Subject: Heavy-lift FPV drone, new project

Hello,

We sell aircraft to line crews and rescue teams who need to get tools, ropes and spares to places they can't drive to. We need a six-arm FPV hexacopter on 15-inch propellers that carries 10 kg. We expect to sell 200 a year.

The load is usually a box up to 100 mm wide and 130 mm tall, held under the aircraft by 25 mm straps. Power comes from two of our 8S packs (29.6 V, 16 Ah, 2.8 kg each), which have XT90 sockets. With both packs and the full load we want 10 minutes of hover and thrust of at least 1.3 times the weight.

It has to go in our vans, so keep it within 1,300 mm over the propeller tips and 5 kg without packs and load. Crews land on rough ground: a level landing at 2 m/s with everything on board must do no damage. They fly in dry weather at up to 45 °C.

Pilots use 5.8 GHz analogue video and a 915 MHz control link. The nose takes our 19 mm camera with M2 side threads, which must tilt by hand from level to at least 25 degrees up. If the link is lost, the aircraft should fly home and land. A crew must be able to change a motor in the field with hand tools and no soldering.

The price we can ask leaves about 2,500 euros to make each one, without packs. Please let that guide the materials and tooling.

The builder is a general light-engineering firm. It machines metal and plastics, works sheet and tube, prints and assembles electronics, and has regular suppliers for castings, mouldings, pressings, extrusions, composites, rubber and coatings.

Regards,
Product manager

---

**What 10 kg asks of six rotors**

I budget 3.8 kg for the empty aircraft. With aluminium plates and tubes the estimate rises to about 4.4 kg, so I size everything for 4.4 + 5.6 + 10 = 20 kg, or 196 N. Each rotor then hovers at 33 N. At 48 N each, all six give 288 N.

The hard case for the structure is the landing. At 2 m/s, 20 kg brings 40 J, and whatever stops it sets the load on every other part.

**How far out the motors sit**

Neighbouring rotors on a regular six-arm star are as far apart as they are from the centre. Below 381 mm the propellers touch. The span limit allows about 460 mm, but an arm that long bends about 1.8 times as far. I put the motors 400 mm out along arms that rise 4 degrees. In the propellers' plane that gives 395 mm, a tip gap of 14 mm and a span of 1,170 mm.

Three tubes running right across would save clamps, but they would cross where the electronics need to be. Six separate tubes end 72 mm from the centre and leave the middle open. Two 3 mm plates, 30 mm apart, hold them.

**Arms sized by their plugs**

A motor must come off without solder, so its three leads end in 4 mm bullet plugs under the motor. Side by side the plugs are 16.4 mm wide and pass a 17 mm bore in the mount. That leads to a 22 mm tube with a 20 mm bore.

At full thrust the tube bends 48 N × 290 mm / 331 mm³ = 42 MPa, and its end rises about 1.5 mm. A hard landing roughly doubles the stress, still far below the 503 MPa at which 7075 yields.

Carbon laminate would save about half a kilogram. The 5 kg limit doesn't need that saving, and the cost aim favours sawn aluminium tube and routed sheet.

Two split clamps, 27 mm apart, hold each root. Their screws come from below, so the arms stay clamped when the top plate is off. A dowel in the inner clamp sets roll and reach. Stepped splits and offset dowels keep the clamp halves from going in back to front.

**Motor and propeller**

All six drives are direct. At 380 rpm/V the motor gives 0.025 N m/A:

- Full thrust needs about 1.1 N m; the motor gives 1.4 N m at 60 A.
- Hover needs about 0.75 N m; the motor is rated 0.9 N m at 40 A.

There is no reducer. Two 696 bearings carry the shaft, and the 48 N pull goes through an end screw and washer into the lower one, a light load for that size.

A complete bought motor would bring its own base and lead exit. I buy the wound stator and magnets and make the base and bell. The base's windows then line up with openings in the mount: three let air in, and the outer one passes the leads. The bell's serrated face drives any plain 6 mm bore hub under an M6 nut.

**Landing on rubber**

Four splayed legs stand on two skids, all 14 × 12 mm tube. Bare tubes would have to absorb 40 J by bending, and they would yield first. Four rubber feet, 33.5 mm high under the skid, should each give about 14 mm at 1,300 N. That takes ½ × 1,300 × 0.014 = 9 J a foot, 36 J in all, and the tubes flex for the rest.

At the face of its leg fitting a skid sees 1,300 N × 30 mm / 124 mm³ = 314 MPa, and up to 420 MPa between the fittings if the legs take no share. I estimate 420 MPa in the legs from their splay, before any fore-and-aft bending from the feet, which stand 40 mm beyond them along the skid. 6061 yields near 276 MPa, so these tubes are 7075 as well.

**Where the load hangs**

Slinging the box from the belly would put it against the flight electronics. Two bars tie the legs across instead, with their pads 153 mm above the floor. The legs are 114 mm apart there, and with the feet squeezed 14 mm there is still 139 mm of height.

In the hard landing the box pulls 10 kg × 260 m/s² = 2,600 N, or 650 N at each strap slot. The slots lie 8 mm inside the bar's screws, so the bar sees 650 × 8 / 15 mm³ = 350 MPa. That settles 3 mm 7075.

**125 amps through two plugs**

Six ideal discs would need 2.1 kW to hold 196 N. At about 57% overall efficiency that is 3.7 kW, or 125 A at 29.6 V. Each XT90 plug carries 63 A against its 90 A rating. Bursts go higher: full thrust takes up to 130 A a plug, and the controllers' limits add up to 360 A.

One distribution board joins both packs and hangs 5 mm under the top plate. Two soft pads lead its heat into that plate. Six 60 A controllers lie below it, one in line with each arm, each with a finned sink on top and a window in the bottom plate beneath. Looped copper links join them to the board, because rigid posts would load the solder joints whenever the frame flexes.

**Signals, camera and leads**

The flight controller, video transmitter, receiver and 12 V regulator ride on a tray 20 mm below the bottom plate. The satellite module sits on the nose, at the far end from the battery plugs. Six throttle leads pass a 40 mm hole in the middle. The phase leads run inside the arms, with slack so that their sockets can be drawn out.

The camera pivots between two cheeks. Silicone washers, kept pressed by wave washers, hold its angle, and a screw in an arc slot stops it at 0 and 30 degrees.

**Making 200 a year**

- Plates, tray, bars and cheeks are routed flat, with no bends.
- Clamps, mounts and leg fittings are milled from 6061. The mount is one constant section, cut away from the side and from above.
- Motor bases and bells are turned and milled from 7075. The flux ring is mild steel, because it carries the magnets' flux.
- Propellers are moulded in glass-filled nylon, 600 of each hand. The hub has 1 degree of draft, and cored holes keep its walls even.
- Feet and skid caps are pressed in rubber.
- The antenna holder and terminal cover are printed, since one of each per aircraft doesn't repay a mould.
- Screws, bearings, plugs, plug caps, camera and radios are bought.

**Assembly and service**

Motors, controllers and the tray are built on the bench. The bottom plate takes the controllers, then the arms, then the leg sockets and tray. The legs are pinched in their sockets before the skids are bonded on, so the airframe is the jig. The distribution board and top plate close the bay, and the propellers go on last.

To change a motor, a crew pulls three plugs and undoes four M4 screws and the propeller's nut.

**Check against the brief**

- Payload and thrust: met by estimate, 288/196 = 1.47 against 1.3, at 48 N a rotor. A thrust stand has to confirm the 48 N.
- Hover: to be tested. 80% of 32 Ah at 125 A gives 12 minutes.
- Span: met, 1,170 of 1,300 mm.
- Empty mass: met by estimate, 4.4 of 5 kg. It is over my own 3.8 kg budget.
- Box: met when standing, with 114 mm between the legs and 153 mm of height. To be tested in a hard landing, where 139 mm remains before the straps and the flexing tubes take their share. That leaves a 130 mm box under 9 mm for stones. I have to ask how rough the ground is; the legs may need to be longer.
- Landing at 2 m/s: to be tested. The margins are thin: at least 420 MPa in the legs and up to 420 in the skids, against 503 MPa. Before release, the legs' fore-and-aft bending and the 3.2 mm screw holes must go into that sum. If it passes the yield, the tubes need thicker walls.
- 45 °C: to be tested, for motors, speed controllers and distribution board.
- XT90 plugs: met for fit and hover, 63 of 90 A. For bursts, their heating is still to be worked out. If it is too much, the controllers' limits can come down, but thrust of 1.3 times the weight still takes up to about 110 A a plug. The packs' fit under their straps: to be tested, once the buyer gives their sizes.
- Video and control links: met, with a 5.8 GHz transmitter and a 915 MHz receiver.
- Camera: met, 0 to 30 degrees against 25.
- Motor change: met.
- Flying home: to be tested.
- Cost: not costed. Parts and moulds need pricing against the 2,500 euros. Aluminium in place of laminate, six equal arms and printed small parts serve it.

Trade-offs remain. The full load needs both packs, alike and equally charged. With one pack plugged in, the free plug is live, and a fuller pack can drive a dangerous current into a weaker one. So each plug has a rubber cap, which grips 7 mm of its shroud and covers it whenever its pack is out. The crew must match the packs' voltages before the second goes in, but that checklist isn't written yet and nothing on board blocks the current. This hazard stays open until the distribution board gets a blocking switch for each pack. The pack rail has no fuse, because a blown one would drop the aircraft. Multicopters usually fly without one for that reason. Motors and vents are open, so this is not an aircraft for rain.

design.py (build123d, millimetres) builds the pieces and their assembly, and ends with product, the parts list, where each made piece names the folder of its shop programs. Its other words: bodies: what moves as one, the first standing still; joins: how the copies of a body hold; joints: a tree, each at 0 in the pose drawn; holds_by: the pair that keeps a setting, or hand, or load; flexible: thin and springy; stops: copies that meet at the end of a range; cables: drawn only; order: each copy with the way it comes from, and how far; show: about six seconds of the product at work; in_place: wound, tied or threaded where it sits; carries: the load of its use; yearly: how many are made in a year; spec: the ratings, loads, sizes and flows of such a product; drives: what moves each axis; tools: tool points with their payload; balances: it walks, flies, swims or balances. Part 1 of 3:

FILE: design.py
"""Six-rotor heavy-lift FPV drone with 15-inch propellers. The nose points to -y."""

import math
from functools import cache

from build123d import *


UP = (Align.CENTER, Align.CENTER, Align.MIN)
DOWN = (Align.CENTER, Align.CENTER, Align.MAX)
SIDES = (1, -1)
CORNERS = ((1, 1), (-1, 1), (-1, -1), (1, -1))


def sin(degrees):
    return math.sin(math.radians(degrees))


def cos(degrees):
    return math.cos(math.radians(degrees))


def tan(degrees):
    return math.tan(math.radians(degrees))


def turned(point, degrees):
    """A point of the plan, turned about the origin."""
    x, y = point
    return x * cos(degrees) - y * sin(degrees), x * sin(degrees) + y * cos(degrees)


def four(x, y):
    """A point of the plan and its three mirror images."""
    return [(i * x, k * y) for i, k in CORNERS]


def both(x, y):
    """A point of the plan and its twin on the other side."""
    return [(i * x, y) for i in SIDES]


# Holes for screws
M2_CLEAR, M3_CLOSE, M3_CLEAR, M4_CLEAR = 2.2, 3.2, 3.4, 4.5
M3_CORE, M4_CORE = 2.5, 3.3
M3_SINK = 6.8
PRESS_NUT_HOLE = 4.2

# Rotors: name, bearing from +x, sense seen from above (1 anticlockwise), angle of the first blade
ROTORS = [("left", 0, 1, 111), ("rear left", 60, -1, 61), ("rear right", 120, 1, 108),
          ("right", 180, -1, 56), ("front right", 240, 1, 118), ("front left", 300, -1, 58)]
BEARINGS = [bearing for _, bearing, _, _ in ROTORS]
DIHEDRAL = 4
ARM_REACH = 400  # from the point where the arms' axes meet to a motor's axis

# Plates and bays
PLATE_T = 3
BAY_Z = 243  # floor of the arm bay
BAY_H = 30
TRAY_H = 20  # electronics bay
BOTTOM_Z = BAY_Z - PLATE_T
ROOF_Z = BAY_Z + BAY_H
DECK_Z = ROOF_Z + PLATE_T
TRAY_Z = BOTTOM_Z - TRAY_H
ARM_END = (110, 18.5)  # corner of the plate over an arm, along and across it
ARM_FLANK = (89, 29)
TAIL_EDGE = [(32, 100, 4), (29, 107, 6), (29, 119, 4), (20, 123, 4), (16, 131, 4)]  # x, y, corner radius
NOSE_EDGE = [(14, -131, 4), (20, -127, 4), (21, -117, 8), (25, -104, 8)]
CHIN_EDGE = [(12, -150, 3), (12, -132, 2)]
ARM_SLOT, ARM_SLOT_AT, ARM_SLOT_PITCH, ARM_SLOT_COUNT = (19, 4), 88, 7, 3
SLOT_W = 3
VENT_X, VENT_L, VENT_PITCH, VENT_COUNT = 37, 30, 8, 7
GILL_Y, GILL_L, GILL_PITCH, GILL_COUNT = 67, 22, 6, 3
PEEP_AT, PEEP_D = (33, 39), 7
CENTRE_HOLE_D = 40
LEAD_SLOT, LEAD_SLOT_Y = (24, 14), -84
COAX_HOLE_D, COAX_HOLE_Y = 11, 122
TRIM = 1  # wall of the rubber round these three holes
LIGHTENING_AT, LIGHTENING_D = 64, 14  # between the arms
AIR_WINDOW, AIR_WINDOW_AT = (17, 20), (37, 60)  # under the speed controllers
ROOT_WINDOW, TAIL_WINDOW, TAIL_WINDOW_Y = (17, 26), (36, 22), 86  # in the bottom plate
TAIL_HOLE_AT = (16, 110)

# Standoffs
POST_D, POST_THREAD = 6, 7
WAIST_POSTS = four(73, 42)
NOSE_POSTS = both(16, -123)
TAIL_POST_X, TAIL_POST_Y = 12, 126
BAY_POSTS = WAIST_POSTS + NOSE_POSTS + both(TAIL_POST_X, TAIL_POST_Y)
TRAY_POSTS = four(40, 23) + [(0, 103), (0, -103)]

# Tray
TRAY_T = 2
TRAY_EDGE = [(7, -109, 6), (27, -67, 6), (27, -55, 4), (19, -51, 3), (19, -33, 3), (44, -28, 4), (44, -18, 4), (21, -13, 3),
             (21, 13, 3), (44, 18, 4), (44, 28, 4), (19, 33, 3), (19, 56, 6), (29, 68, 6), (29, 92, 8), (7, 109, 6)]
TRAY_WINDOWS = [(0, 24, 26), (-28, 22, 12), (-55, 10, 16), (-84, 18, 16), (29, 22, 14), (47.5, 22, 13), (69, 20, 12), (90.5, 18, 13)]  # y, width, length

# Arms
TUBE_D, TUBE_BORE = 22, 20
TUBE_START, TUBE_L = 72, 310
CLAMP_AT = (79, 106)
CLAMP_T, CLAMP_PITCH = 8, 29
CLAMP_TALL, CLAMP_SHORT = 15.5, 13.5  # together 1 less than the bay, so that the screws squeeze the tube
CLAMP_STEP = 4  # on one side the split lies lower, so that a cap closes only the right way round
SEAT_RISE = (CLAMP_AT[1] - CLAMP_AT[0]) / 2 * tan(DIHEDRAL)
HIGH_SEAT, LOW_SEAT = (CLAMP_TALL, BAY_H / 2 + SEAT_RISE), (CLAMP_SHORT, BAY_H / 2 - SEAT_RISE)
APEX_Z = BAY_Z + BAY_H / 2 - sum(CLAMP_AT) / 2 * tan(DIHEDRAL)
CLAMP_SCREWS = [turned((r, i * CLAMP_PITCH / 2), a) for a in BEARINGS for r in CLAMP_AT for i in SIDES]
ARM_PIN_D, ARM_PIN_L, ARM_PIN_SUNK = 3, 6, 1.5  # a dowel in each cradle; the inner one sets the tube's roll and reach
ARM_PIN_SEAT, ARM_PIN_HOLE = ARM_PIN_D - 0.02, ARM_PIN_D + 0.1
INNER_PIN, OUTER_PIN = (1, 0), (1, 2)  # off centre, so that a cradle fits only its own place, the right way round
PIN_PLACES = [(r + x, y) for r, (x, y) in zip(CLAMP_AT, (INNER_PIN, OUTER_PIN))]
ARM_PIN_Z = PIN_PLACES[0][0] / cos(DIHEDRAL) - TUBE_START
ARM_PINS = [turned(place, a) for a in BEARINGS for place in PIN_PLACES]
GROMMET_BORE, GROMMET_L, GROMMET_RIM, GROMMET_SKIN = 17, 5, 1, 1.5
PHASE_D, PHASE_PITCH = 3.4, 3.6  # 14 AWG leads, side by side
BULLET_PIN, BULLET_D, BULLET_SOCKET_L, BULLET_PLUG_L, BULLET_SUNK = 4, 5.5, 14, 10, 9  # 4 mm bullet plugs in shrunk sleeves

# Motor mount: x along the arm from the motor's axis, z from the tube's axis
MOUNT_TOP, MOUNT_T, MOUNT_W = 17, 4, 42
MOUNT_IN, MOUNT_OUT, MOUNT_NECK = -36, 27, 28
MOUNT_FLARE, MOUNT_FILLET = (-27, -14), 3
SLEEVE_D, SLEEVE_END, COLLAR_END = 27, -15, -25
SEAT_END = TUBE_START + TUBE_L + GROMMET_RIM - ARM_REACH
EAR_W, EAR_Z, SLIT_W = 12, -19.5, 2
PINCH_X, PINCH_Z = (-31, -21), -15.5
RIB_Z, RIB_T, RIB_FLARE = -9.5, 2.4, -17
INDEX_X = -30  # a screw through the collar into the tube sets the motor upright
INDEX_Z = ARM_REACH + INDEX_X - TUBE_START
MOUNT_HOLE_D = 14
AIR_SLOT, AIR_SLOT_X, WIRE_LINING = (4.6, 13), -12.8, 0.5
BULLET_X = SEAT_END - GROMMET_RIM - GROMMET_L + GROMMET_SKIN + BULLET_SOCKET_L  # the sockets stand on the grommet's skin

# Motor 4320, 380 rpm/V: z from the mount's face
MOTOR_D, MOTOR_H = 49, 32.5
BOLT_CIRCLE = 30
MOTOR_BOLTS = [turned((BOLT_CIRCLE / 2, 0), 45 + 90 * k) for k in range(4)]
BASE_D, BASE_T, BASE_H = 44, 4.5, 24.5
BASE_STEP_D, BASE_NECK_D, BASE_WAIST_D = 21, 18.96, 13
BASE_WINDOW, BASE_WINDOW_AT = (8, 13, 2.5), 14.8
BEARING_BORE, BEARING_D, BEARING_W = 6, 15, 5  # 696
BEARING_SEAT = BEARING_D - 0.015  # N7
BEARING_Z = (3.5, BASE_H - BEARING_W)
STATOR_D, STATOR_H, STATOR_Z, STATOR_BORE = 43, 20, 7, 19
TEETH, TOOTH_W, YOKE_D, SHOE_D, SHOE_GAP, END_TURN = 12, 4.4, 24, 40, 2, 2
RING_BORE, RING_Z, RING_H = 45.6, 6, 23.5  # the wall carries half a pole's flux at about 2 T
POLES, MAGNET_W, MAGNET_PLAY, AIR_GAP, BOND = 14, 8.4, 0.1, 0.25, 0.03
RING_BOND, SHAFT_PRESS = 0.05, 0.03  # play for the ring's adhesive; interference of the ground shaft in its reamed bore
SPIGOT_Z, SPIGOT_BORE = 27.2, STATOR_D + 0.6
BELL_HUB_D, BELL_HUB_Z, BELL_PAD_D, BELL_PAD_Z, BELL_WEB_Z, BELL_FACE_D = 12, 26.3, 22, 27.7, 30, 24
SPACER_D, SPACER_BORE = 8, 6.1
BELL_WINDOWS, BELL_WINDOW_R, SPOKE_W = 6, (13, 20.5), 4
SERRATIONS, SERRATION_DEPTH = 24, 0.4  # the seat of any propeller with a 6 mm bore, under an M6 nut
SEAT_D, COLLAR_D, COLLAR_T = 6.5, 8, 1
SHAFT_TOP, SHAFT_THREAD_Z, SHAFT_TAP = 54, 42, 7

# Propeller 15 x 7, three blades
PROP_D, HUB_D, HUB_H, HUB_DRAFT, HUB_BORE = 381, 24, 11, 1, 6.1
HUB_CORE_D, HUB_CORE_DEPTH, HUB_CORE_CIRCLE = 4.4, 8.5, 15  # six cored holes keep the hub's walls even
PARTING_Z, EDGE_Z, EDGE_LAND, CAMBER, TIP_R = 5.5, 9, 0.6, 0.035, 5
CONING = 1  # the blades rise, so that their centrifugal pull takes the thrust's bending off the root
# radius, leading edge, trailing edge, blade angle, thickness
BLADE = [(8, 8.6, -6, 30, 5.8), (22, 12.3, -9, 22, 5), (36, 14.8, -12.2, 25, 4.3), (50, 16, -14.5, 25, 3.9),
         (64, 17, -14.5, 23, 3.6), (78, 17.5, -14, 20, 3.4), (92, 17.5, -13, 17, 3.2), (106, 17.5, -11.5, 15, 3),
         (120, 16.5, -10.5, 13.3, 2.7), (134, 15.5, -9.5, 12, 2.5), (148, 14, -8.5, 10.8, 2.2), (162, 11.8, -7.7, 10, 2),
         (176, 9, -7, 9.2, 1.7), (191, 5.3, -5.7, 8.5, 1.4)]

# Landing gear
SKID_X, SKID_Z, SKID_L = 101, 40.5, 288
LEG_Y, SPLAY = 47, 18
GEAR_D, GEAR_BORE = 14, 12
GEAR_SEAT, PINCH_SEAT, PINCH_SLIT = GEAR_D + 0.2, GEAR_D + 0.05, 1  # a bonded seat; a slit one, which a screw through its ear draws shut
LEG_SPAN = (BOTTOM_Z - SKID_Z) / cos(SPLAY)
SOCKET_X = SKID_X - LEG_SPAN * sin(SPLAY)
FITTING_T = 20
PINCH_AT, PINCH_EAR = 9.8, 13.5  # from the leg's axis; an index screw beside it reaches into the leg
SLIT_SAW_D, SLIT_SAW_AT = 40, 22
SOCKET_W, SOCKET_L, SOCKET_FLOOR, SOCKET_PIN, SOCKET_SLIT, SOCKET_EAR = 19, 32, 6, 26, 24, (14, 22)
SOCKET_FOOT, SOCKET_FOOT_T, SOCKET_SCREWS = (-17, 28), 7.5, (-12.5, 23)
SOCKET_HOLES = [p for x in SOCKET_SCREWS for p in four(SOCKET_X + x, LEG_Y)]
TEE_D, TEE_L, TEE_FLOOR = 16.6, 28, 9
TEE_PIN, KEEL_W, KEEL_H = 18, 8, 11  # index screws reach into the leg, and through a level keel into the skid
LEG_L = round(LEG_SPAN - SOCKET_FLOOR - TEE_FLOOR, 1)
CAP_D, CAP_L, CAP_END, CAP_BORE = 17, 20, 3, GEAR_D + 0.1

# A rubber foot under the skid beside each leg
# A level landing at 2 m/s with 19.9 kg (40 J) presses each 14 mm with 1,300 N: at least 420 MPa in the legs and up to 420 in the skids, which yield at 503
FOOT_Y, FOOT_W, FOOT_L, FOOT_CORNER, FOOT_RIM = 87, 18, 40, 6, 2
FOOT_CELLS, FOOT_CELL_D, FOOT_CELL_PITCH = 3, 9, 12
TONGUE_T, TONGUE_EYE = 3, 5.6  # its tongue lies on the keel, round the index screw's head

# Two load bars tie the legs across, and each takes a 25 mm strap round the payload
LUG_AT, LUG_H, LUG_PIN, LUG_WING, LUG_SCREWS = 85, 12, 6, -18.5, (-14.5, 5.5)
LUG_X, BAR_Z = SOCKET_X + LUG_AT * sin(SPLAY), BOTTOM_Z - LUG_AT * cos(SPLAY) - PLATE_T
BAR_END, BAR_W, BAR_WINDOW = LUG_X - 9, 38, (66, 18)
BAR_SCREWS = four(LUG_X + LUG_SCREWS[0], LUG_SCREWS[1])
LOAD_SLOT_X, LOAD_SLOT_L = 40, 28
LOAD_PAD, LOAD_PAD_Y = (72, 9, 3), 14
LEG_HOLE_D, LEG_HOLES = 3.2, [LEG_L + SOCKET_FLOOR - down for down in (SOCKET_PIN, LUG_AT - LUG_PIN)] + [TEE_PIN - TEE_FLOOR]
SKID_HOLES = [SKID_L / 2 + k * LEG_Y for k in SIDES]

# Battery straps and pads
STRAP_Y, STRAP_W, STRAP_T, STRAP_SLOTS, STRAP_FOLD = 27.5, 20, 1.5, (7, 65), 10
BUCKLE_X, BUCKLE_L, BUCKLE_BAR, BUCKLE_Z = 78, 20, 1.8, 1.8
PAD, PAD_AT, PAD_CORNER = (46, 8, 3), (37, 48), 2  # the packs ride over the screws' heads

# Distribution board: it hangs from the top plate by four ears, and a post props it under the plugs
PDB_T, PDB_GAP = 3.3, 5
PDB_Z = ROOF_Z - PDB_GAP - PDB_T
PDB_SCREWS = four(33, 56)
PDB_POST, PDB_POST_THREAD = (0, 112), 9
PDB_EDGE = [(37.5, -60.5, 4), (37.5, -51.5, 4), (11, -51.5, 3), (11, -32, 3), (33, -19, 4), (33, 19, 4), (25, 25.5, 3), (25, 51.5, 3),
            (37.5, 51.5, 4), (37.5, 60.5, 4), (26, 60.5, 2), (26, 69, 2), (22, 71, 2), (22, 80.5, 2), (26, 82.5, 2), (26, 112, 4), (16, 117, 4)]
TAP_X = 8  # the regulator's socket, in the nose edge beside the flight controller's
PLUG_AT = (15.5, 101)
PLUG_SIZE, PLUG_PITCH, PLUG_PIN_D = (20.8, 10, 16), 10.9, 4.5  # XT90, male: it takes a pack's XT90 or anti-spark XT90-S socket
PLUG_FLOOR, PLUG_TAIL_D, PLUG_HOLE = 5, 6.5, 6.8  # its solder tails and their holes in the board
PLUG_CAP_T, PLUG_CAP_GRIP, PLUG_CAP_PINCH = 1.5, 7, 0.1  # a rubber cap covers each plug while its pack is out: a free plug is live
BOARD_PAD, BOARD_PAD_AT = (12, 46, 6), (15, 63)  # two pads beside the rear gills, squeezed by a sixth, lead the board's heat into the top plate
COVER_CUP, COVER_POCKET, COVER_BAND = (10, 3), (7.8, 2.3), (3, 1)  # diameter or width, and height, of the cover over the terminal screws

# Speed controllers: x along the arm from the board's middle
ESC_AT, ESC_SIZE, ESC_NOSE, ESC_LIFT = 44, (46, 40, 2), (15.5, 9), 4
ESC_Z = BAY_Z + ESC_LIFT
ESC_TOP = ESC_Z + ESC_SIZE[2]
ESC_SCREWS = [(x, 16 * i) for x in (-2, 13.5) for i in SIDES]
ESC_SUPPLY, ESC_PHASE_X, ESC_PHASE_PITCH = [(-16.5, 9 * i) for i in SIDES], 20.2, 7.5  # plus, minus
ESC_HOLES, POWER_POSTS = ([turned((ESC_AT + x, y), a) for a in BEARINGS for x, y in points] for points in (ESC_SCREWS, ESC_SUPPLY))
POWER_POST_H, POWER_SPIGOT_D, POWER_HOLE = 5.5, 4.2, 3.6
# Each post rides on a looped copper link, which takes up the boards' thickness and the frame's flexing
LINK_W, LINK_T, LINK_BEND, LINK_TURN = 6, 0.6, 1, 15
LINK_LOW, LINK_REACH, LINK_TOP = 3, 8, PDB_Z - ESC_TOP - POWER_POST_H
LINK_TAB, LINK_SLOT, LINK_EYE = (4.4, 2.8), (5, 1), POWER_SPIGOT_D + 0.1
LINK_TRAVEL = 0.5  # then the post's spigot stops on the link's lower arm, which takes the screwdriver's push
POWER_SPIGOT_L = LINK_TOP - LINK_LOW - LINK_T - LINK_TRAVEL
TRANSISTOR_H, THERMAL_PAD, THERMAL_X, THERMAL_FITTED = 1, (14, 21, 1.5), 9.6, 1.2
SINK_SPAN, SINK_W, SINK_BASE, SINK_CLEAR = (-5.5, 17), 39, 3.5, 1  # no copper within 1 of its feet, which the screws let float by 0.2
SINK_BRIDGE = (27.2, TRANSISTOR_H + THERMAL_FITTED)  # the sink's two feet stand on bare board and set the pad's squeeze
FINS, FIN_T, FIN_PITCH, FIN_H = 9, 1, 3, 10.5

# Flight electronics on the tray
FC_SIZE, FC_T, FC_PITCH, FC_HOLE, FC_LIFT = 38, 1.6, 30.5, 4, 4  # 30.5 mm stack pattern
FC_SCREWS = four(FC_PITCH / 2, FC_PITCH / 2)
FC_NUT_H = 2.4  # with the damper it lifts the USB socket clear of the tray
FC_Z = TRAY_Z + FC_NUT_H + FC_LIFT
FC_SOCKET_X, FC_SOCKET_PITCH, FC_GPS_X, FC_MOTOR_Y, FC_SIDE_Y = 4.6, 2.6, 7.1, 1.2, -8.4
DAMPER_D, DAMPER_H = 6.5, 8
VTX_SIZE, VTX_Y, VTX_PITCH = (28, 54, 13), 69, 20  # 20 mm M2 pattern
VTX_SCREWS = [(x, VTX_Y + y) for x, y in four(VTX_PITCH / 2, VTX_PITCH / 2)]
REGULATOR_SIZE, REGULATOR_Y = (22, 30, 9), -55
RECEIVER_SIZE, RECEIVER_AT = (12, 12, 3), (21.5, 80)
BUZZER_D, BUZZER_H, BUZZER_AT = 12, 9.5, (20, -58)

# Nose
CAMERA_BAY, CAMERA_W, CAMERA_Y, CAMERA_TILT = 20, 19, -142, 30
CAMERA_Z = BAY_Z + BAY_H / 2
CAMERA_BACK, CAMERA_FRONT, LENS_D, LENS_L, STOP_R = 8, 6, 14, 9, 5
CHEEK_T, CHEEK_SPAN, TAB_Y, TAB_L = 2, (-14, 30), -121, 10
CHEEK_SQUEEZE, TAB_PLAY, RELIEF_D = 0.08, 0.05, 2.05  # the plates clamp the cheeks, whose tabs fit snugly
WAVE_WASHER_T = 0.5  # under each pivot screw
GPS_Y, GPS_W, GPS_BOARD_H, GPS_PATCH_H = -112, 25, 3, 4
GPS_FEED_Y, GPS_FEED_D, GPS_FEED_H = -2, 2.5, 0.5
GPS_HOLE_Y, GPS_HOLE_D = -108, 12  # passes the six-pin plug

# Tail: y from the tail standoffs, z from the floor of the arm bay
SLEEVE_OD, SLEEVE_ID, RAIL_W, RAIL_H, BRIDGE = 10, 6.4, 4, 14, (5, 8)
CROSS_Y, CROSS_L, CROSS_W, CROSS_EDGE, RAIL_BLENDS = 45, 34, 8, 1.5, (6, 2.5)  # blends inside and outside the rails
DIPOLE_L, DIPOLE_D, ANTENNA_GLUE = 128, 5, 0.15
MAST_Y, MAST_RAKE, MAST_D, MAST_SUNK, MAST_L, MAST_CAP_D = 13, 30, 6, 11, 162, 17


# ---------------------------------------------------------------- sketches

def rounded(corners):
    """A polygon of (x, y, corner radius)."""
    with BuildSketch() as sketch:
        with BuildLine():
            Polyline(*[c[:2] for c in corners], close=True)
        make_face()
        for x, y, radius in corners:
            if radius:
                fillet(sketch.vertices().sort_by_distance((x, y, 0))[0], radius)
    return sketch.sketch


def mirrored(half):
    """A whole outline from its half at +x."""
    return half + [(-x, y, radius) for x, y, radius in reversed(half)]


def hub_outline(nose):
    """Outline of the two centre plates: a lobe over each arm, nose and tail."""
    (end, corner), (flank, wide) = ARM_END, ARM_FLANK
    lobe = [(flank, -wide, 12), (end, -corner, 4), (end, corner, 4), (flank, wide, 12)]
    lobes = [(*turned((x, y), a), radius) for a in (-60, 0, 60) for x, y, radius in lobe]
    return rounded(mirrored(nose + lobes[1:-1] + TAIL_EDGE))


def section(points):
    """The half section (radius, z) of a turned piece."""
    return Plane.XZ * rounded([(r, z, 0) for r, z in points])


def bores(points, diameter):
    """Holes through a flat sketch."""
    with Locations(*points):
        Circle(diameter / 2, mode=Mode.SUBTRACT)


def tab_slots():
    """Slots for the camera cheeks' tabs; the cutter runs out sideways at each end."""
    length, width = TAB_L + TAB_PLAY, CHEEK_T + TAB_PLAY
    with Locations(*both((CAMERA_BAY + CHEEK_T) / 2, TAB_Y)):
        Rectangle(width, length, mode=Mode.SUBTRACT)
        with GridLocations(0, length - RELIEF_D, 1, 2):
            SlotCenterToCenter(width, RELIEF_D, mode=Mode.SUBTRACT)


# ---------------------------------------------------------------- frame

@cache
def make_top_plate():
    with BuildPart() as plate:
        with BuildSketch():
            add(hub_outline(NOSE_EDGE))
            bores(CLAMP_SCREWS + BAY_POSTS + PDB_SCREWS, M3_CLEAR)
            bores(four(*PEEP_AT), PEEP_D)
            bores([(0, GPS_HOLE_Y)], GPS_HOLE_D)
            with PolarLocations(ARM_SLOT_AT, len(ROTORS)), GridLocations(0, ARM_SLOT_PITCH, 1, ARM_SLOT_COUNT):
                SlotOverall(*ARM_SLOT, mode=Mode.SUBTRACT)
            with Locations(*both(VENT_X, 0)), GridLocations(0, VENT_PITCH, 1, VENT_COUNT):
                SlotOverall(VENT_L, SLOT_W, mode=Mode.SUBTRACT)
            with Locations((0, GILL_Y), (0, -GILL_Y)), GridLocations(GILL_PITCH, 0, GILL_COUNT, 1):
                SlotOverall(GILL_L, SLOT_W, rotation=90, mode=Mode.SUBTRACT)
            with Locations(*[p for x in STRAP_SLOTS for p in four(x, STRAP_Y)]):
                SlotCenterToCenter(STRAP_W, SLOT_W, rotation=90, mode=Mode.SUBTRACT)
            with Locations(*both(*PLUG_AT)):
                RectangleRounded(PLUG_SIZE[0] + 1, PLUG_SIZE[1] + 1, 2, mode=Mode.SUBTRACT)
            tab_slots()
        extrude(amount=PLATE_T)
    return plate.part


@cache
def make_bottom_plate():
    with BuildPart() as plate:
        with BuildSketch():
            add(hub_outline(CHIN_EDGE + NOSE_EDGE[1:]))
            bores(ESC_HOLES + SOCKET_HOLES, PRESS_NUT_HOLE)
            bores(CLAMP_SCREWS + BAY_POSTS + TRAY_POSTS + [PDB_POST], M3_CLEAR)
            bores(ARM_PINS, ARM_PIN_HOLE)
            bores([(0, 0)], CENTRE_HOLE_D)
            bores([(0, COAX_HOLE_Y)], COAX_HOLE_D)
            bores([turned((LIGHTENING_AT, 0), a + 30) for a in BEARINGS] + both(*TAIL_HOLE_AT), LIGHTENING_D)
            with PolarLocations(sum(CLAMP_AT) / 2, len(ROTORS)):
                RectangleRounded(*ROOT_WINDOW, 4, mode=Mode.SUBTRACT)
            for radius, count in zip(AIR_WINDOW_AT, (len(ROTORS), 2)):
                with PolarLocations(radius, count):
                    RectangleRounded(*AIR_WINDOW, 4, mode=Mode.SUBTRACT)
            with Locations((0, TAIL_WINDOW_Y)):
                RectangleRounded(*TAIL_WINDOW, 6, mode=Mode.SUBTRACT)
            with Locations((0, LEAD_SLOT_Y)):
                SlotOverall(*LEAD_SLOT, mode=Mode.SUBTRACT)
            tab_slots()
        extrude(amount=PLATE_T)
    return plate.part


@cache
def make_tray():
    with BuildPart() as tray:
        with BuildSketch():
            add(rounded(mirrored(TRAY_EDGE)))
            bores(TRAY_POSTS + FC_SCREWS, M3_CLEAR)
            bores(VTX_SCREWS, M2_CLEAR)
            for y, width, length in TRAY_WINDOWS:
                with Locations((0, y)):
                    RectangleRounded(width, length, 4, mode=Mode.SUBTRACT)
        extrude(amount=TRAY_T)
    return tray.part


def standoff(length, thread=POST_THREAD):
    """A round post, tapped M3 at both ends."""
    r, edge = POST_D / 2, 0.3
    with BuildPart() as post:
        revolve(section([(0, 0), (r - edge, 0), (r, edge), (r, length - edge), (r - edge, length), (0, length)]), Axis.Z)
        Cylinder(M3_CORE / 2, length, align=UP, mode=Mode.SUBTRACT)
        with Locations((0, 0, 0), (0, 0, length - thread)):
            Cylinder(1.5, thread, align=UP, mode=Mode.SUBTRACT)
    return post.part


@cache
def make_bay_standoff():
    return standoff(BAY_H)


@cache
def make_tray_standoff():
    return standoff(TRAY_H)


@cache
def make_board_post():
    return standoff(PDB_Z - BAY_Z, PDB_POST_THREAD)


def tube(outside, bore, length):
    with BuildPart() as piece:
        with BuildSketch():
            Circle(outside / 2)
            Circle(bore / 2, mode=Mode.SUBTRACT)
        extrude(amount=length)
    return piece.part


@cache
def make_arm_tube():
    """x points down. One hole takes the inner cradle's dowel, the other the mount's index screw."""
    with BuildPart() as arm:
        add(tube(TUBE_D, TUBE_BORE, TUBE_L))
        with Locations(Pos(0, 0, ARM_PIN_Z) * Rot(0, 90 + DIHEDRAL, 0), Pos(0, 0, INDEX_Z) * Rot(90, 0, 0)):
            Cylinder(ARM_PIN_HOLE / 2, TUBE_D, align=UP, mode=Mode.SUBTRACT)
    return arm.part


def clamp_half(height, seat_z, pin=None):
    """Half a root clamp, standing on its plate: a cradle if it has a pin, else a cap. The seat rises along x with the arm.
    Screws from below draw the tapped cap down, so the arm stays clamped when the top plate is off."""
    low, high = (height - CLAMP_STEP, height) if pin else (height, height + CLAMP_STEP)
    with BuildPart() as half:
        with BuildSketch():
            SlotCenterToCenter(CLAMP_PITCH, CLAMP_T, rotation=90)
            bores([(0, i * CLAMP_PITCH / 2) for i in SIDES], M3_CLEAR if pin else 3)
            if pin:
                bores([pin], ARM_PIN_SEAT)
        extrude(amount=high)
        with Locations((0, 0, low)):
            Box(CLAMP_T, CLAMP_PITCH, CLAMP_STEP, align=(Align.CENTER, Align.MAX if pin else Align.MIN, Align.MIN), mode=Mode.SUBTRACT)
        with BuildSketch(Plane((0, 0, seat_z), (0, 1, 0), (cos(DIHEDRAL), 0, sin(DIHEDRAL)))):
            SlotCenterPoint((0, TUBE_D / 2), (0, 0), TUBE_D)
        extrude(amount=CLAMP_T, both=True, mode=Mode.SUBTRACT)
    return half.part


@cache
def make_inner_cradle():
    return clamp_half(*LOW_SEAT, INNER_PIN)


@cache
def make_outer_cradle():
    return clamp_half(*HIGH_SEAT, OUTER_PIN)


@cache
def make_inner_cap():
    return clamp_half(*HIGH_SEAT)


@cache
def make_outer_cap():
    return clamp_half(*LOW_SEAT)


def mount_profile():
    """The mount's extruded section: platform, sleeve, side ribs and pinch ears."""
    under = MOUNT_TOP - MOUNT_T
    with BuildSketch() as profile:
        Circle(SLEEVE_D / 2)
        add(rounded(mirrored([(SLEEVE_D / 2, 0, 0), (SLEEVE_D / 2, under, MOUNT_FILLET), (MOUNT_W / 2, under, 0), (MOUNT_W / 2, MOUNT_TOP, 0)])))
        add(rounded(mirrored([(EAR_W / 2, EAR_Z, 1), (EAR_W / 2, 0, 0)])))
        with Locations((0, RIB_Z + RIB_T / 2)):
            RectangleRounded(MOUNT_W, RIB_T, 1)
        Circle(GROMMET_BORE / 2, mode=Mode.SUBTRACT)
    return profile.sketch


def symmetric(side):
    """A whole outline from its half at +y."""
    return rounded([(x, -y, radius) for x, y, radius in side] + side[::-1])


def mount_plan():
    return symmetric([(MOUNT_IN, MOUNT_NECK / 2, 0), (MOUNT_FLARE[0], MOUNT_NECK / 2, 10), (MOUNT_FLARE[1], MOUNT_W / 2, 10), (MOUNT_OUT, MOUNT_W / 2, 6)])


def rib_plan():
    return symmetric([(MOUNT_IN, MOUNT_NECK / 2, 0), (RIB_FLARE, MOUNT_W / 2, 0), (SLEEVE_END, MOUNT_W / 2, 0)])


@cache
def make_motor_mount():
    under = MOUNT_TOP - MOUNT_T
    with BuildPart() as mount:
        extrude(Plane.YZ.offset(MOUNT_IN) * mount_profile(), MOUNT_OUT - MOUNT_IN, dir=(1, 0, 0))
        with BuildPart(mode=Mode.INTERSECT):
            extrude(mount_plan(), MOUNT_TOP, dir=(0, 0, 1))
            extrude(rib_plan(), -EAR_Z, dir=(0, 0, -1))
        with Locations((SLEEVE_END, 0, under)):
            Box(MOUNT_OUT - SLEEVE_END, MOUNT_W, under - EAR_Z, align=(Align.MIN, Align.CENTER, Align.MAX), mode=Mode.SUBTRACT)
        # Inboard of the motor the sleeve is a round collar
        with BuildSketch(Plane.YZ.offset(MOUNT_IN)):
            Rectangle(MOUNT_W, MOUNT_TOP, align=(Align.CENTER, Align.MIN))
            Circle(SLEEVE_D / 2, mode=Mode.SUBTRACT)
        extrude(amount=COLLAR_END - MOUNT_IN, mode=Mode.SUBTRACT)
        # The tube's seat, with a lead-in; the tube's grommet stops on its shoulder
        with Locations(Plane.YZ.offset(MOUNT_IN)):
            Cylinder(TUBE_D / 2, SEAT_END - MOUNT_IN, align=UP, mode=Mode.SUBTRACT)
            Cone(TUBE_D / 2 + 0.5, TUBE_D / 2, 0.5, align=UP, mode=Mode.SUBTRACT)
        with Locations((MOUNT_IN, 0, 0)):
            Box(SLEEVE_END - MOUNT_IN, SLIT_W, -EAR_Z, align=(Align.MIN, Align.CENTER, Align.MAX), mode=Mode.SUBTRACT)
        for side, diameter in ((1, M3_CLEAR), (-1, 3)):
            with BuildSketch(Plane.XZ):
                with Locations(*[(x, PINCH_Z) for x in PINCH_X]):
                    Circle(diameter / 2)
            extrude(amount=side * EAR_W / 2, mode=Mode.SUBTRACT)
        with Locations((INDEX_X, 0, 0)):
            Cylinder(1.5, SLEEVE_D, rotation=(90, 0, 0), align=UP, mode=Mode.SUBTRACT)
        # Openings under the four windows of the motor's base: three let air in, the outer one passes the leads with their plugs
        with BuildSketch(Plane.XY.offset(under)):
            Circle(MOUNT_HOLE_D / 2)
            with Locations(*MOTOR_BOLTS):
                Circle(M4_CLEAR / 2)
            with PolarLocations(BASE_WINDOW_AT, 3, start_angle=-90, angular_range=270):
                RectangleRounded(*BASE_WINDOW)
            with Locations((AIR_SLOT_X, 0)):
                SlotOverall(AIR_SLOT[1], AIR_SLOT[0], rotation=90)
        extrude(amount=MOUNT_T, mode=Mode.SUBTRACT)
    return mount.part


# ---------------------------------------------------------------- motor

@cache
def make_motor_base():
    seat, neck, edge = BEARING_SEAT / 2, BASE_NECK_D / 2, 0.4
    lower, upper = BEARING_Z[0] + BEARING_W, BEARING_Z[1]
    with BuildPart() as base:
        revolve(section([
            (seat + edge, 0), (BASE_D / 2 - edge, 0), (BASE_D / 2, edge), (BASE_D / 2, BASE_T - edge), (BASE_D / 2 - edge, BASE_T),
            (BASE_STEP_D / 2, BASE_T), (BASE_STEP_D / 2, STATOR_Z), (neck, STATOR_Z), (neck, BASE_H - edge), (neck - edge, BASE_H),
            (seat + edge, BASE_H), (seat, BASE_H - edge), (seat, upper), (BASE_WAIST_D / 2, upper), (BASE_WAIST_D / 2, lower),
            (seat, lower), (seat, edge)]), Axis.Z)
        with BuildSketch():
            with Locations(*MOTOR_BOLTS):
                Circle(2)
            with PolarLocations(BASE_WINDOW_AT, 4):
                RectangleRounded(*BASE_WINDOW)
        extrude(amount=BASE_T, mode=Mode.SUBTRACT)
    return base.part


@cache
def make_bearing_spacer():
    """Between the two inner rings, as long as the base's shoulder."""
    return tube(SPACER_D, SPACER_BORE, BEARING_Z[1] - BEARING_Z[0] - BEARING_W)


@cache
def make_stator_core():
    with BuildPart() as core:
        with BuildSketch(Plane.XY.offset(STATOR_Z)):
            Circle(STATOR_D / 2)
            Circle(SHOE_D / 2, mode=Mode.SUBTRACT)
            with PolarLocations(STATOR_D / 2, TEETH, start_angle=180 / TEETH):
                Rectangle(6, SHOE_GAP, mode=Mode.SUBTRACT)
            with PolarLocations((YOKE_D + SHOE_D) / 4, TEETH):
                Rectangle((SHOE_D - YOKE_D) / 2 + 1, TOOTH_W)
            Circle(YOKE_D / 2)
            Circle(STATOR_BORE / 2, mode=Mode.SUBTRACT)
        extrude(amount=STATOR_H)
    return core.part


@cache
def make_stator_winding():
    """Twelve coils that widen with their slots, and the ring of links under them."""
    inner, outer, middle = YOKE_D / 2 + 0.1, SHOE_D / 2 - 0.8, STATOR_Z + STATOR_H / 2
    with BuildPart() as coil:
        for radius in (inner, outer):
            with BuildSketch(Plane.YZ.offset(radius)):
                with Locations((0, middle)):
                    RectangleRounded(2 * radius * tan(180 / TEETH) - 0.5, STATOR_H + 2 * END_TURN, END_TURN + 0.5)
        loft(ruled=True)
        with Locations((outer, 0, middle)):
            Box(outer, TOOTH_W, STATOR_H, mode=Mode.SUBTRACT)
    with BuildPart() as winding:
        with BuildSketch(Plane.XY.offset(STATOR_Z - END_TURN + 0.3)):
            Circle(inner + 1.5)
            Circle(inner - 1, mode=Mode.SUBTRACT)
        extrude(amount=1.2)
        with PolarLocations(0, TEETH):
            add(coil.part)
    return winding.part


def bell_window():
    with BuildSketch() as window:
        Circle(BELL_WINDOW_R[1])
        Circle(BELL_WINDOW_R[0], mode=Mode.SUBTRACT)
        with PolarLocations(MOTOR_D / 4, BELL_WINDOWS):
            Rectangle(MOTOR_D / 2, SPOKE_W, mode=Mode.SUBTRACT)
        fillet(window.vertices(), 2)
    return window.sketch


@cache
def make_bell():
    rim, spigot, bore, edge = MOTOR_D / 2, (RING_BORE - RING_BOND) / 2, SEAT_D / 2, 0.3
    seat, web = RING_Z + RING_H, MOTOR_H - 0.5
    with BuildPart() as bell:
        revolve(section([
            (bore + edge, BELL_HUB_Z), (BELL_HUB_D / 2, BELL_HUB_Z), (BELL_HUB_D / 2, BELL_PAD_Z),
            (BELL_PAD_D / 2, BELL_PAD_Z), (BELL_PAD_D / 2, BELL_WEB_Z), (SPIGOT_BORE / 2, BELL_WEB_Z),
            (SPIGOT_BORE / 2, BELL_HUB_Z), (spigot - edge, BELL_HUB_Z), (spigot, BELL_HUB_Z + edge), (spigot, seat), (rim, seat),
            (rim, web - 1), (rim - 1, web), (BELL_FACE_D / 2 + 0.5, web), (BELL_FACE_D / 2, MOTOR_H), (bore, MOTOR_H),
            (bore, BELL_HUB_Z + edge)]), Axis.Z)
        extrude(Plane.XY.offset(BELL_WEB_Z) * bell_window(), MOTOR_H - BELL_WEB_Z, dir=(0, 0, 1), mode=Mode.SUBTRACT)
        # A notch in the spigot for the end of each magnet
        with Locations((0, 0, BELL_HUB_Z)), PolarLocations(spigot, POLES):
            Box(4, MAGNET_W + MAGNET_PLAY, SPIGOT_Z - BELL_HUB_Z, align=UP, mode=Mode.SUBTRACT)
        # Serrations bite into the propeller's hub
        groove = SERRATION_DEPTH * math.sqrt(2)
        with Locations((0, 0, MOTOR_H)), PolarLocations(bore - 1, SERRATIONS):
            Box(BELL_FACE_D / 2, groove, groove, rotation=(45, 0, 0), align=(Align.MIN, Align.CENTER, Align.CENTER), mode=Mode.SUBTRACT)
    return bell.part


@cache
def make_flux_ring():
    outer, inner, top, edge = MOTOR_D / 2, RING_BORE / 2, RING_Z + RING_H, 0.3
    with BuildPart() as ring:
        revolve(section([(inner, RING_Z + edge), (inner + edge, RING_Z), (outer, RING_Z), (outer, top - edge), (outer - edge, top),
                         (inner + edge, top), (inner, top - edge)]), Axis.Z)
    return ring.part


@cache
def make_magnet():
    inner, outer = STATOR_D / 2 + AIR_GAP, RING_BORE / 2 - BOND
    with BuildPart() as magnet:
        with BuildSketch(Plane.XY.offset(SPIGOT_Z)):
            Circle(outer)
            Circle(inner, mode=Mode.SUBTRACT)
            Rectangle(MOTOR_D, MAGNET_W, align=(Align.MIN, Align.CENTER), mode=Mode.INTERSECT)
        extrude(amount=-STATOR_H)
    return magnet.part


@cache
def make_shaft():
    """Journal for both bearings, collar, press seat for the bell, and the propeller's seat with its M6 thread."""
    r, seat, foot, collar = BEARING_BORE / 2, (SEAT_D + SHAFT_PRESS) / 2, BEARING_Z[0], BELL_HUB_Z - COLLAR_T
    with BuildPart() as shaft:
        revolve(section([
            (0, foot), (r - 0.3, foot), (r, foot + 0.3), (r, collar), (COLLAR_D / 2, collar), (COLLAR_D / 2, BELL_HUB_Z), (seat, BELL_HUB_Z),
            (seat, MOTOR_H - 0.8), (r, MOTOR_H - 0.2), (r, SHAFT_TOP - 0.7), (r - 0.7, SHAFT_TOP), (0, SHAFT_TOP)]), Axis.Z)
        with Locations((0, 0, foot)):
            Cylinder(1.5, SHAFT_TAP, align=UP, mode=Mode.SUBTRACT)
            Cylinder(M3_CORE / 2, SHAFT_TAP + 2, align=UP, mode=Mode.SUBTRACT)
    return shaft.part


# ---------------------------------------------------------------- propellers

def blade_line(row, hand, side):
    """Points from the leading to the trailing edge: upper face (side 1), mean line (0) or lower face (-1)."""
    radius, lead, trail, angle, thick = row
    chord, points = lead - trail, []
    for s in (0, 0.025, 0.09, 0.2, 0.35, 0.55, 0.78, 1):
        fullness = 2.6 * math.sqrt(s) * (1 - s)
        mean = EDGE_Z + (radius - BLADE[0][0]) * tan(CONING) - s * chord * tan(angle) + 4 * CAMBER * chord * s * (1 - s)
        points.append(Vector(radius, hand * (lead - s * chord), mean + side * (EDGE_LAND + (thick - EDGE_LAND) * fullness) / 2))
    return points


def blade_curve(row, hand, side):
    points = blade_line(row, hand, side)
    return Edge.make_spline(points, parameters=[k / (len(points) - 1) for k in range(len(points))])


def blade_section(row, hand):
    upper, lower = blade_curve(row, hand, 1), blade_curve(row, hand, -1)
    return Face(Wire([upper, Edge.make_line(upper @ 1, lower @ 1), lower, Edge.make_line(lower @ 0, upper @ 0)]))


def hub_holes():
    """Cored holes in the hub's underside."""
    with BuildPart() as holes:
        with PolarLocations(HUB_CORE_CIRCLE / 2, 6):
            Cylinder(HUB_CORE_D / 2, HUB_CORE_DEPTH, align=UP)
    return holes.part


def propeller(hand):
    tip, rim = PROP_D / 2, HUB_D / 2
    with BuildPart() as blade:
        loft([blade_section(row, hand) for row in BLADE])
        with BuildSketch():
            with Locations((tip, 0)):
                Rectangle(2 * TIP_R, 4 * TIP_R)
            add(rounded([(tip - 20, -TIP_R - 5, 0), (tip, -TIP_R + 0.3, TIP_R), (tip, TIP_R - 0.3, TIP_R), (tip - 20, TIP_R + 5, 0)]), mode=Mode.SUBTRACT)
        extrude(amount=2 * HUB_H, mode=Mode.SUBTRACT)
    with BuildPart() as prop:
        revolve(section([(0, 0), (rim - PARTING_Z * tan(HUB_DRAFT), 0), (rim, PARTING_Z), (rim - (HUB_H - PARTING_Z) * tan(HUB_DRAFT), HUB_H), (0, HUB_H)]), Axis.Z)
        with PolarLocations(0, 3):
            add(blade.part)
        Cylinder(HUB_BORE / 2, HUB_H, align=UP, mode=Mode.SUBTRACT)
        add(hub_holes(), mode=Mode.SUBTRACT)
    return prop.part


@cache
def make_propeller_ccw():
    return propeller(1)


@cache
def make_propeller_cw():
    return propeller(-1)


# ---------------------------------------------------------------- landing gear

def on_foot(x, z):
    """A point given along and above the socket's slanted foot, in the socket's own x and z."""
    return turned((x, z), -SPLAY)


def gear_seat(diameter, mouth, depth):
    """The seat of a leg along z, with its lead-in."""
    r, way = diameter / 2, math.copysign(1, depth)
    return section([(0, mouth), (r + 0.5, mouth), (r, mouth + way * 0.5), (r, mouth + depth), (0, mouth + depth)])


def pinch_holes(side, z):
    """The pinch screw's hole through the ear, and the index screw's thread in both walls, for a front or a rear leg."""
    for x, diameter in ((side * PINCH_AT, M3_CLEAR), (0, 3)):
        with Locations((x, 0, z)):
            Cylinder(diameter / 2, FITTING_T, rotation=(90, 0, 0), mode=Mode.SUBTRACT)


@cache
def make_leg_socket():
    """The leg points to -z; the origin is where its axis meets the bottom plate."""
    half, (inner, outer) = SOCKET_W / 2, SOCKET_FOOT
    armpit = [(i * half, -SOCKET_FOOT_T / cos(SPLAY) - i * half * tan(SPLAY), 3.5) for i in SIDES]
    ear = [(-half, -SOCKET_EAR[0], 3.5), (-PINCH_EAR, -SOCKET_EAR[1], 3), (-PINCH_EAR, -SOCKET_L, 3)]
    outline = [(*on_foot(inner, 0), 1), (*on_foot(inner, -SOCKET_FOOT_T), 2), armpit[1], *ear,
               (half, -SOCKET_L, 1), armpit[0], (*on_foot(outer, -SOCKET_FOOT_T), 2), (*on_foot(outer, 0), 1)]
    with BuildPart() as socket:
        extrude(Plane.XZ * rounded(outline), FITTING_T / 2, both=True)
        revolve(gear_seat(PINCH_SEAT, -SOCKET_L, SOCKET_L - SOCKET_FLOOR), Axis.Z, mode=Mode.SUBTRACT)
        Cylinder(GEAR_BORE / 2, SOCKET_L, mode=Mode.SUBTRACT)  # the leg's wall stands on the shoulder that is left
        with BuildSketch(Plane.XZ):
            SlotCenterPoint((-SLIT_SAW_AT, -SOCKET_L), (-SLIT_SAW_AT, -SOCKET_SLIT), SLIT_SAW_D)
        extrude(amount=PINCH_SLIT / 2, both=True, mode=Mode.SUBTRACT)
        pinch_holes(-1, -SOCKET_PIN)
        with Locations(Rot(0, SPLAY, 0)), Locations(*[(x, 0) for x in SOCKET_SCREWS]):
            Cylinder(M3_CLEAR / 2, SOCKET_FOOT_T + 1, align=DOWN, mode=Mode.SUBTRACT)
    return socket.part


@cache
def make_load_lug():
    """The leg runs along z; the origin is where its axis meets the level face that the load bar is screwed to."""
    screw_x, screw_y = LUG_SCREWS
    wing = (LUG_H + LUG_WING * sin(SPLAY)) / cos(SPLAY)
    outline = [(*on_foot(LUG_WING, 0), 1), (PINCH_EAR, -PINCH_EAR * tan(SPLAY), 3), (PINCH_EAR, LUG_H, 3), (*on_foot(LUG_WING, wing), 1)]
    with BuildPart() as lug:
        extrude(Plane.XZ * rounded(outline), FITTING_T / 2, both=True)
        revolve(gear_seat(PINCH_SEAT, LUG_H, -2 * LUG_H), Axis.Z, mode=Mode.SUBTRACT)
        Box(PINCH_EAR, PINCH_SLIT, 3 * LUG_H, align=(Align.MIN, Align.CENTER, Align.CENTER), mode=Mode.SUBTRACT)
        pinch_holes(1, LUG_PIN)
        with Locations(Rot(0, SPLAY, 0)), Locations(*[(screw_x, i * screw_y) for i in SIDES]):
            Cylinder(1.5, LUG_H, align=UP, mode=Mode.SUBTRACT)
    return lug.part


@cache
def make_load_bar():
    """Lies with its countersinks up."""
    shoulder = LOAD_SLOT_X + 5
    side = [(shoulder, -BAR_W / 2, 4), (BAR_END, -FITTING_T / 2, 3), (BAR_END, FITTING_T / 2, 3), (shoulder, BAR_W / 2, 4)]
    with BuildPart() as bar:
        with BuildSketch():
            add(rounded(mirrored(side)))
            RectangleRounded(*BAR_WINDOW, 5, mode=Mode.SUBTRACT)
            with Locations(*both(LOAD_SLOT_X, 0)):
                SlotOverall(LOAD_SLOT_L, SLOT_W, rotation=90, mode=Mode.SUBTRACT)
        extrude(amount=PLATE_T)
        with Locations(*[(x, y, PLATE_T) for x, y in BAR_SCREWS]):
            CounterSinkHole(M3_CLEAR / 2, M3_SINK / 2, counter_sink_angle=90)
    return bar.part


@cache
def make_leg():
    """z runs up from the foot."""
    with BuildPart() as leg:
        add(tube(GEAR_D, GEAR_BORE, LEG_L))
        with Locations(*[(0, 0, z) for z in LEG_HOLES]):
            Cylinder(LEG_HOLE_D / 2, 2 * GEAR_D, rotation=(90, 0, 0), mode=Mode.SUBTRACT)
    return leg.part


@cache
def make_skid():
    """-y points down. The two holes set the tees' spacing and roll."""
    with BuildPart() as skid:
        add(tube(GEAR_D, GEAR_BORE, SKID_L))
        with Locations(*[(0, 0, z) for z in SKID_HOLES]):
            Cylinder(LEG_HOLE_D / 2, GEAR_D, rotation=(90, 0, 0), align=UP, mode=Mode.SUBTRACT)
    return skid.part


@cache
def make_skid_tee():
    """The skid runs along y, the leg up z."""
    keel = [(*on_foot(i * KEEL_W / 2, -depth), radius) for i, depth, radius in ((1, 0, 0), (-1, 0, 0), (-1, KEEL_H, 0.5), (1, KEEL_H, 0.5))]
    with BuildPart() as tee:
        with BuildSketch(Plane.XZ) as outline:
            Circle(TEE_D / 2)
            add(rounded(mirrored([(TEE_D / 2, 0, 0), (TEE_D / 2, TEE_L, 0.5)])))
            add(rounded(keel))
            fillet([outline.vertices().sort_by_distance((*on_foot(i * KEEL_W / 2, 1 - TEE_D / 2), 0))[0] for i in SIDES], 3.5)
            Circle(GEAR_SEAT / 2, mode=Mode.SUBTRACT)
        extrude(amount=FITTING_T / 2, both=True)
        revolve(gear_seat(GEAR_SEAT, TEE_L, TEE_FLOOR - TEE_L), Axis.Z, mode=Mode.SUBTRACT)
        with Locations((0, 0, TEE_PIN)):
            Cylinder(1.5, FITTING_T, rotation=(90, 0, 0), mode=Mode.SUBTRACT)
        with Locations(Rot(0, SPLAY, 0)):
            Cylinder(1.5, KEEL_H, align=DOWN, mode=Mode.SUBTRACT)
    return tee.part

def cap_seat():
    with BuildPart() as seat:
        Cylinder(CAP_BORE / 2, CAP_L - CAP_END, align=DOWN)
    return seat.part


@cache
def make_skid_cap():
    """z = 0 is the skid's end."""
    with BuildPart() as cap:
        with Locations((0, 0, CAP_END)):
            Cylinder(CAP_D / 2, CAP_L, align=DOWN)
        fillet(cap.edges().group_by(Axis.Z)[-1], 2)
        add(cap_seat(), mode=Mode.SUBTRACT)
    return cap.part


def foot_block():
    """The foot's body before it is hollowed. The skid's axis is y, and the tee lies toward -y."""
    with BuildPart() as block:
        with BuildSketch(Plane.XY.offset(-SKID_Z)):
            RectangleRounded(FOOT_W, FOOT_L, FOOT_CORNER)
        extrude(amount=SKID_Z - FOOT_RIM)
    return block.part


def foot_tongue():
    eye = LEG_Y - FOOT_Y
    with BuildSketch() as tongue:
        SlotCenterPoint((0, eye / 2), (0, eye), KEEL_W + 2)
        bores([(0, eye)], TONGUE_EYE)
    return tongue.sketch


@cache
def make_foot():
    with BuildPart() as foot:
        add(foot_block())
        extrude(Plane.XY.offset(-KEEL_H) * foot_tongue(), TONGUE_T, dir=(0, 0, -1))
        Cylinder(CAP_BORE / 2, FOOT_L, rotation=(90, 0, 0), mode=Mode.SUBTRACT)
        with GridLocations(0, FOOT_CELL_PITCH, 1, FOOT_CELLS):
            Cylinder(FOOT_CELL_D / 2, SKID_Z, align=DOWN, mode=Mode.SUBTRACT)
    return foot.part


# ---------------------------------------------------------------- nose and tail

@cache
def make_camera_cheek():
    """Flat: x toward the tail and y up, from the camera's pivot."""
    (front, back), half, tab = CHEEK_SPAN, (BAY_H + CHEEK_SQUEEZE) / 2, TAB_Y - CAMERA_Y
    reach = BAY_H / 2 + PLATE_T - 0.2
    upper = [(back, half, 0.5), (tab + TAB_L / 2, half, 0), (tab + TAB_L / 2, reach, 0.5), (tab - TAB_L / 2, reach, 0.5),
             (tab - TAB_L / 2, half, 0), (6, half, 10), (front, 10, 6)]
    play = math.degrees((M2_CLEAR - 2) / 2 / STOP_R)
    with BuildPart() as cheek:
        with BuildSketch():
            add(rounded(upper + [(x, -y, radius) for x, y, radius in reversed(upper)]))
            bores([(tab + x, y) for x, y in four((TAB_L + RELIEF_D) / 2, half)], RELIEF_D)
            bores([(0, 0)], M2_CLEAR)
            # The stop screw meets the ends of this slot
            with BuildLine(mode=Mode.PRIVATE) as track:
                CenterArc((0, 0), STOP_R, -play, 2 * play - CAMERA_TILT)
            SlotArc(track.edge(), M2_CLEAR, mode=Mode.SUBTRACT)
            with Locations((tab - 2, 0)):
                RectangleRounded(13, 18, 3, mode=Mode.SUBTRACT)
        extrude(amount=CHEEK_T)
    return cheek.part


MAST_FRAME = Pos(0, MAST_Y, BAY_H) * Rot(-MAST_RAKE, 0, 0) * Pos(0, 0, -MAST_SUNK)


@cache
def make_antenna_holder():
    """Two sleeves on the tail standoffs, a boss for the video antenna, and two rails to a channel that takes the dipole from below."""
    cross_z = BAY_H - CROSS_W / 2
    with BuildPart() as holder:
        with Locations(*both(TAIL_POST_X, 0)):
            Cylinder(SLEEVE_OD / 2, BAY_H, align=UP)
        rail = rounded([(0, BAY_H, 0), (0, BAY_H - RAIL_H, 0), (CROSS_Y, BAY_H - CROSS_W + CROSS_EDGE, 0), (CROSS_Y, BAY_H, 0)])
        for side in SIDES:
            extrude(Plane.YZ.offset(side * TAIL_POST_X) * rail, RAIL_W / 2, both=True)
        with Locations((0, 0, BAY_H)):
            Box(2 * TAIL_POST_X, *BRIDGE, align=DOWN)
        boss = [(0, BAY_H, 0), (0, BAY_H - 6, 0), (MAST_Y - 0.5, BAY_H - 13.2, 1), (MAST_Y + 6, BAY_H - 2, 0), (MAST_Y + 6, BAY_H, 0)]
        extrude(Plane.YZ * rounded(boss), MAST_D / 2 + 2.5, both=True)
        with BuildSketch(Plane.YZ) as cross:
            with Locations((CROSS_Y, cross_z)):
                Rectangle(CROSS_W, CROSS_W)
            chamfer(cross.vertices().group_by(Axis.Y)[-1], CROSS_EDGE)
        extrude(amount=CROSS_L / 2, both=True)
        front, (inner, outer) = CROSS_Y - CROSS_W / 2, (TAIL_POST_X - RAIL_W / 2, TAIL_POST_X + RAIL_W / 2)
        blends = [(inner, front, RAIL_BLENDS[0]), (inner, CROSS_Y / 2, 0), (outer, CROSS_Y / 2, 0), (outer, front, RAIL_BLENDS[1]),
                  (CROSS_L / 2, front, 0), (CROSS_L / 2, CROSS_Y, 0)]
        extrude(Plane.XY.offset(BAY_H) * rounded(mirrored(blends)), CROSS_W - CROSS_EDGE, dir=(0, 0, -1))
        with Locations(*both(TAIL_POST_X, 0)):
            Cylinder(SLEEVE_ID / 2, BAY_H, align=UP, mode=Mode.SUBTRACT)
        with Locations((0, CROSS_Y, cross_z)):
            Cylinder(DIPOLE_D / 2, CROSS_L, rotation=(0, 90, 0), mode=Mode.SUBTRACT)
            Box(CROSS_L, DIPOLE_D, CROSS_W, align=DOWN, mode=Mode.SUBTRACT)
        with Locations(MAST_FRAME):
            Cylinder(MAST_D / 2, 4 * MAST_SUNK, mode=Mode.SUBTRACT)
    return holder.part


def flat_pad(length, width, thickness):
    with BuildPart() as pad:
        with BuildSketch():
            RectangleRounded(length, width, PAD_CORNER)
        extrude(amount=thickness)
    return pad.part


@cache
def make_grip_pad():
    return flat_pad(*PAD)


@cache
def make_load_pad():
    return flat_pad(*LOAD_PAD)


# ---------------------------------------------------------------- boards

PLUG_PINS = [(x + i * PLUG_PITCH / 2, y) for x, y in both(*PLUG_AT) for i in SIDES]


@cache
def make_power_board():
    with BuildPart() as board:
        with BuildSketch():
            add(rounded(mirrored(PDB_EDGE)))
            bores(PDB_SCREWS, PRESS_NUT_HOLE)
            bores([PDB_POST], M3_CLOSE)
            bores(POWER_POSTS, POWER_HOLE)
            bores(PLUG_PINS, PLUG_HOLE)
        extrude(amount=PDB_T)
    return board.part


@cache
def make_speed_controller():
    (length, width, thick), (nose, narrow) = ESC_SIZE, ESC_NOSE
    side = [(-length / 2, width / 2 - narrow, 1), (nose - length / 2, width / 2, 2), (length / 2, width / 2, 2)]
    with BuildPart() as board:
        with BuildSketch():
            add(symmetric(side))
            bores(ESC_SCREWS, M3_CLOSE)
            for place, side in zip(ESC_SUPPLY, SIDES):
                with Locations(place):
                    SlotOverall(*LINK_SLOT, rotation=90 + side * LINK_TURN, mode=Mode.SUBTRACT)
        extrude(amount=thick)
    return board.part


@cache
def make_power_link():
    """The origin is where its tab enters the controller; the loop stands out along x, and the eye lies over the tab."""
    (tab_w, tab_l), half, outer = LINK_TAB, LINK_T / 2, LINK_BEND + LINK_T
    inner_x, inner_z, end = LINK_REACH - LINK_T, LINK_TOP - LINK_T, -LINK_W / 2
    side = [(half, -tab_l, 0), (half, LINK_LOW, LINK_BEND), (LINK_REACH, LINK_LOW, outer), (LINK_REACH, LINK_TOP, outer), (end, LINK_TOP, 0),
            (end, inner_z, 0), (inner_x, inner_z, LINK_BEND), (inner_x, LINK_LOW + LINK_T, LINK_BEND), (-half, LINK_LOW + LINK_T, outer), (-half, -tab_l, 0)]
    with BuildPart() as link:
        extrude(Plane.XZ * rounded(side), LINK_W / 2, both=True)
        with Locations(*[(0, i * LINK_W / 2) for i in SIDES]):
            Box(LINK_T, LINK_W - tab_w, tab_l, align=DOWN, mode=Mode.SUBTRACT)
        with BuildSketch(Plane.XY.offset(inner_z)):
            Rectangle(LINK_W, LINK_W, align=(Align.MAX, Align.CENTER))
            Circle(LINK_W / 2, mode=Mode.SUBTRACT)
            Circle(LINK_EYE / 2)
        extrude(amount=LINK_T, mode=Mode.SUBTRACT)
    return link.part


@cache
def make_power_post():
    """Its spigot is soldered into a link's eye and reaches down into the loop; the distribution board is screwed onto its head, which is tapped M3."""
    spigot, foot, head, core, edge = POWER_SPIGOT_D / 2, -POWER_SPIGOT_L, POST_D / 2, M3_CORE / 2, 0.2
    with BuildPart() as post:
        revolve(section([(core, foot), (spigot - edge, foot), (spigot, foot + edge), (spigot, 0), (head, 0), (head, POWER_POST_H), (core, POWER_POST_H)]), Axis.Z)
        Cylinder(1.5, POWER_POST_H, align=UP, mode=Mode.SUBTRACT)
    return post.part


@cache
def make_terminal_cover():
    """A cup over each terminal screw; a ring joins their tops."""
    (cup, height), (pocket, depth), (width, thick), radius = COVER_CUP, COVER_POCKET, COVER_BAND, math.hypot(*POWER_POSTS[0])
    with BuildPart() as cover:
        with BuildSketch(Plane.XY.offset(height)):
            Circle(radius + width / 2)
            Circle(radius - width / 2, mode=Mode.SUBTRACT)
        extrude(amount=-thick)
        with Locations(*POWER_POSTS):
            Cylinder(cup / 2, height, align=UP)
            Cylinder(pocket / 2, depth, align=UP, mode=Mode.SUBTRACT)
    return cover.part


def sink_profile():
    """A bridge over the transistors, with its fins up in the open bay."""
    standing = (Align.CENTER, Align.MIN)
    with BuildSketch() as profile:
        Rectangle(SINK_W, SINK_BASE, align=standing)
        with Locations((0, SINK_BASE)), GridLocations(FIN_PITCH, 0, FINS, 1):
            SlotOverall(2 * FIN_H, FIN_T, rotation=90)
        with Locations((0, SINK_BRIDGE[1])):
            Rectangle(SINK_BRIDGE[0], FIN_H, align=(Align.CENTER, Align.MAX), mode=Mode.SUBTRACT)
    return profile.sketch


@cache
def make_heat_sink():
    with BuildPart() as sink:
        extrude(Plane.YZ.offset(SINK_SPAN[0]) * sink_profile(), SINK_SPAN[1] - SINK_SPAN[0], dir=(1, 0, 0))
        with Locations(*ESC_SCREWS):
            Cylinder(M3_CLOSE / 2, SINK_BASE, align=UP, mode=Mode.SUBTRACT)
    return sink.part


@cache
def make_thermal_pad():
    return flat_pad(*THERMAL_PAD)


@cache
def make_board_thermal_pad():
    return flat_pad(*BOARD_PAD)


@cache
def make_flight_controller():
    with BuildPart() as board:
        with BuildSketch():
            RectangleRounded(FC_SIZE, FC_SIZE, 3)
            bores(FC_SCREWS, FC_HOLE)
        extrude(amount=FC_T)
    return board.part


# ---------------------------------------------------------------- bought parts

def revolved(points):
    with BuildPart() as piece:
        revolve(section(points), Axis.Z)
    return piece.part


def ring(bore, outside, height):
    return tube(outside, bore, height)


def screw(d, length, head, key):
    """A socket screw from its head's half section; the shank points to -z."""
    top = head[-1][1]
    with BuildPart() as piece:
        revolve(section([(0, -length), (0.38 * d, -length), (d / 2, 0.12 * d - length), *head, (0, top)]), Axis.Z)
        with BuildSketch(Plane.XY.offset(top)):
            RegularPolygon(key / 2, 6, major_radius=False)
        extrude(amount=-0.35 * d, mode=Mode.SUBTRACT)
    return piece.part
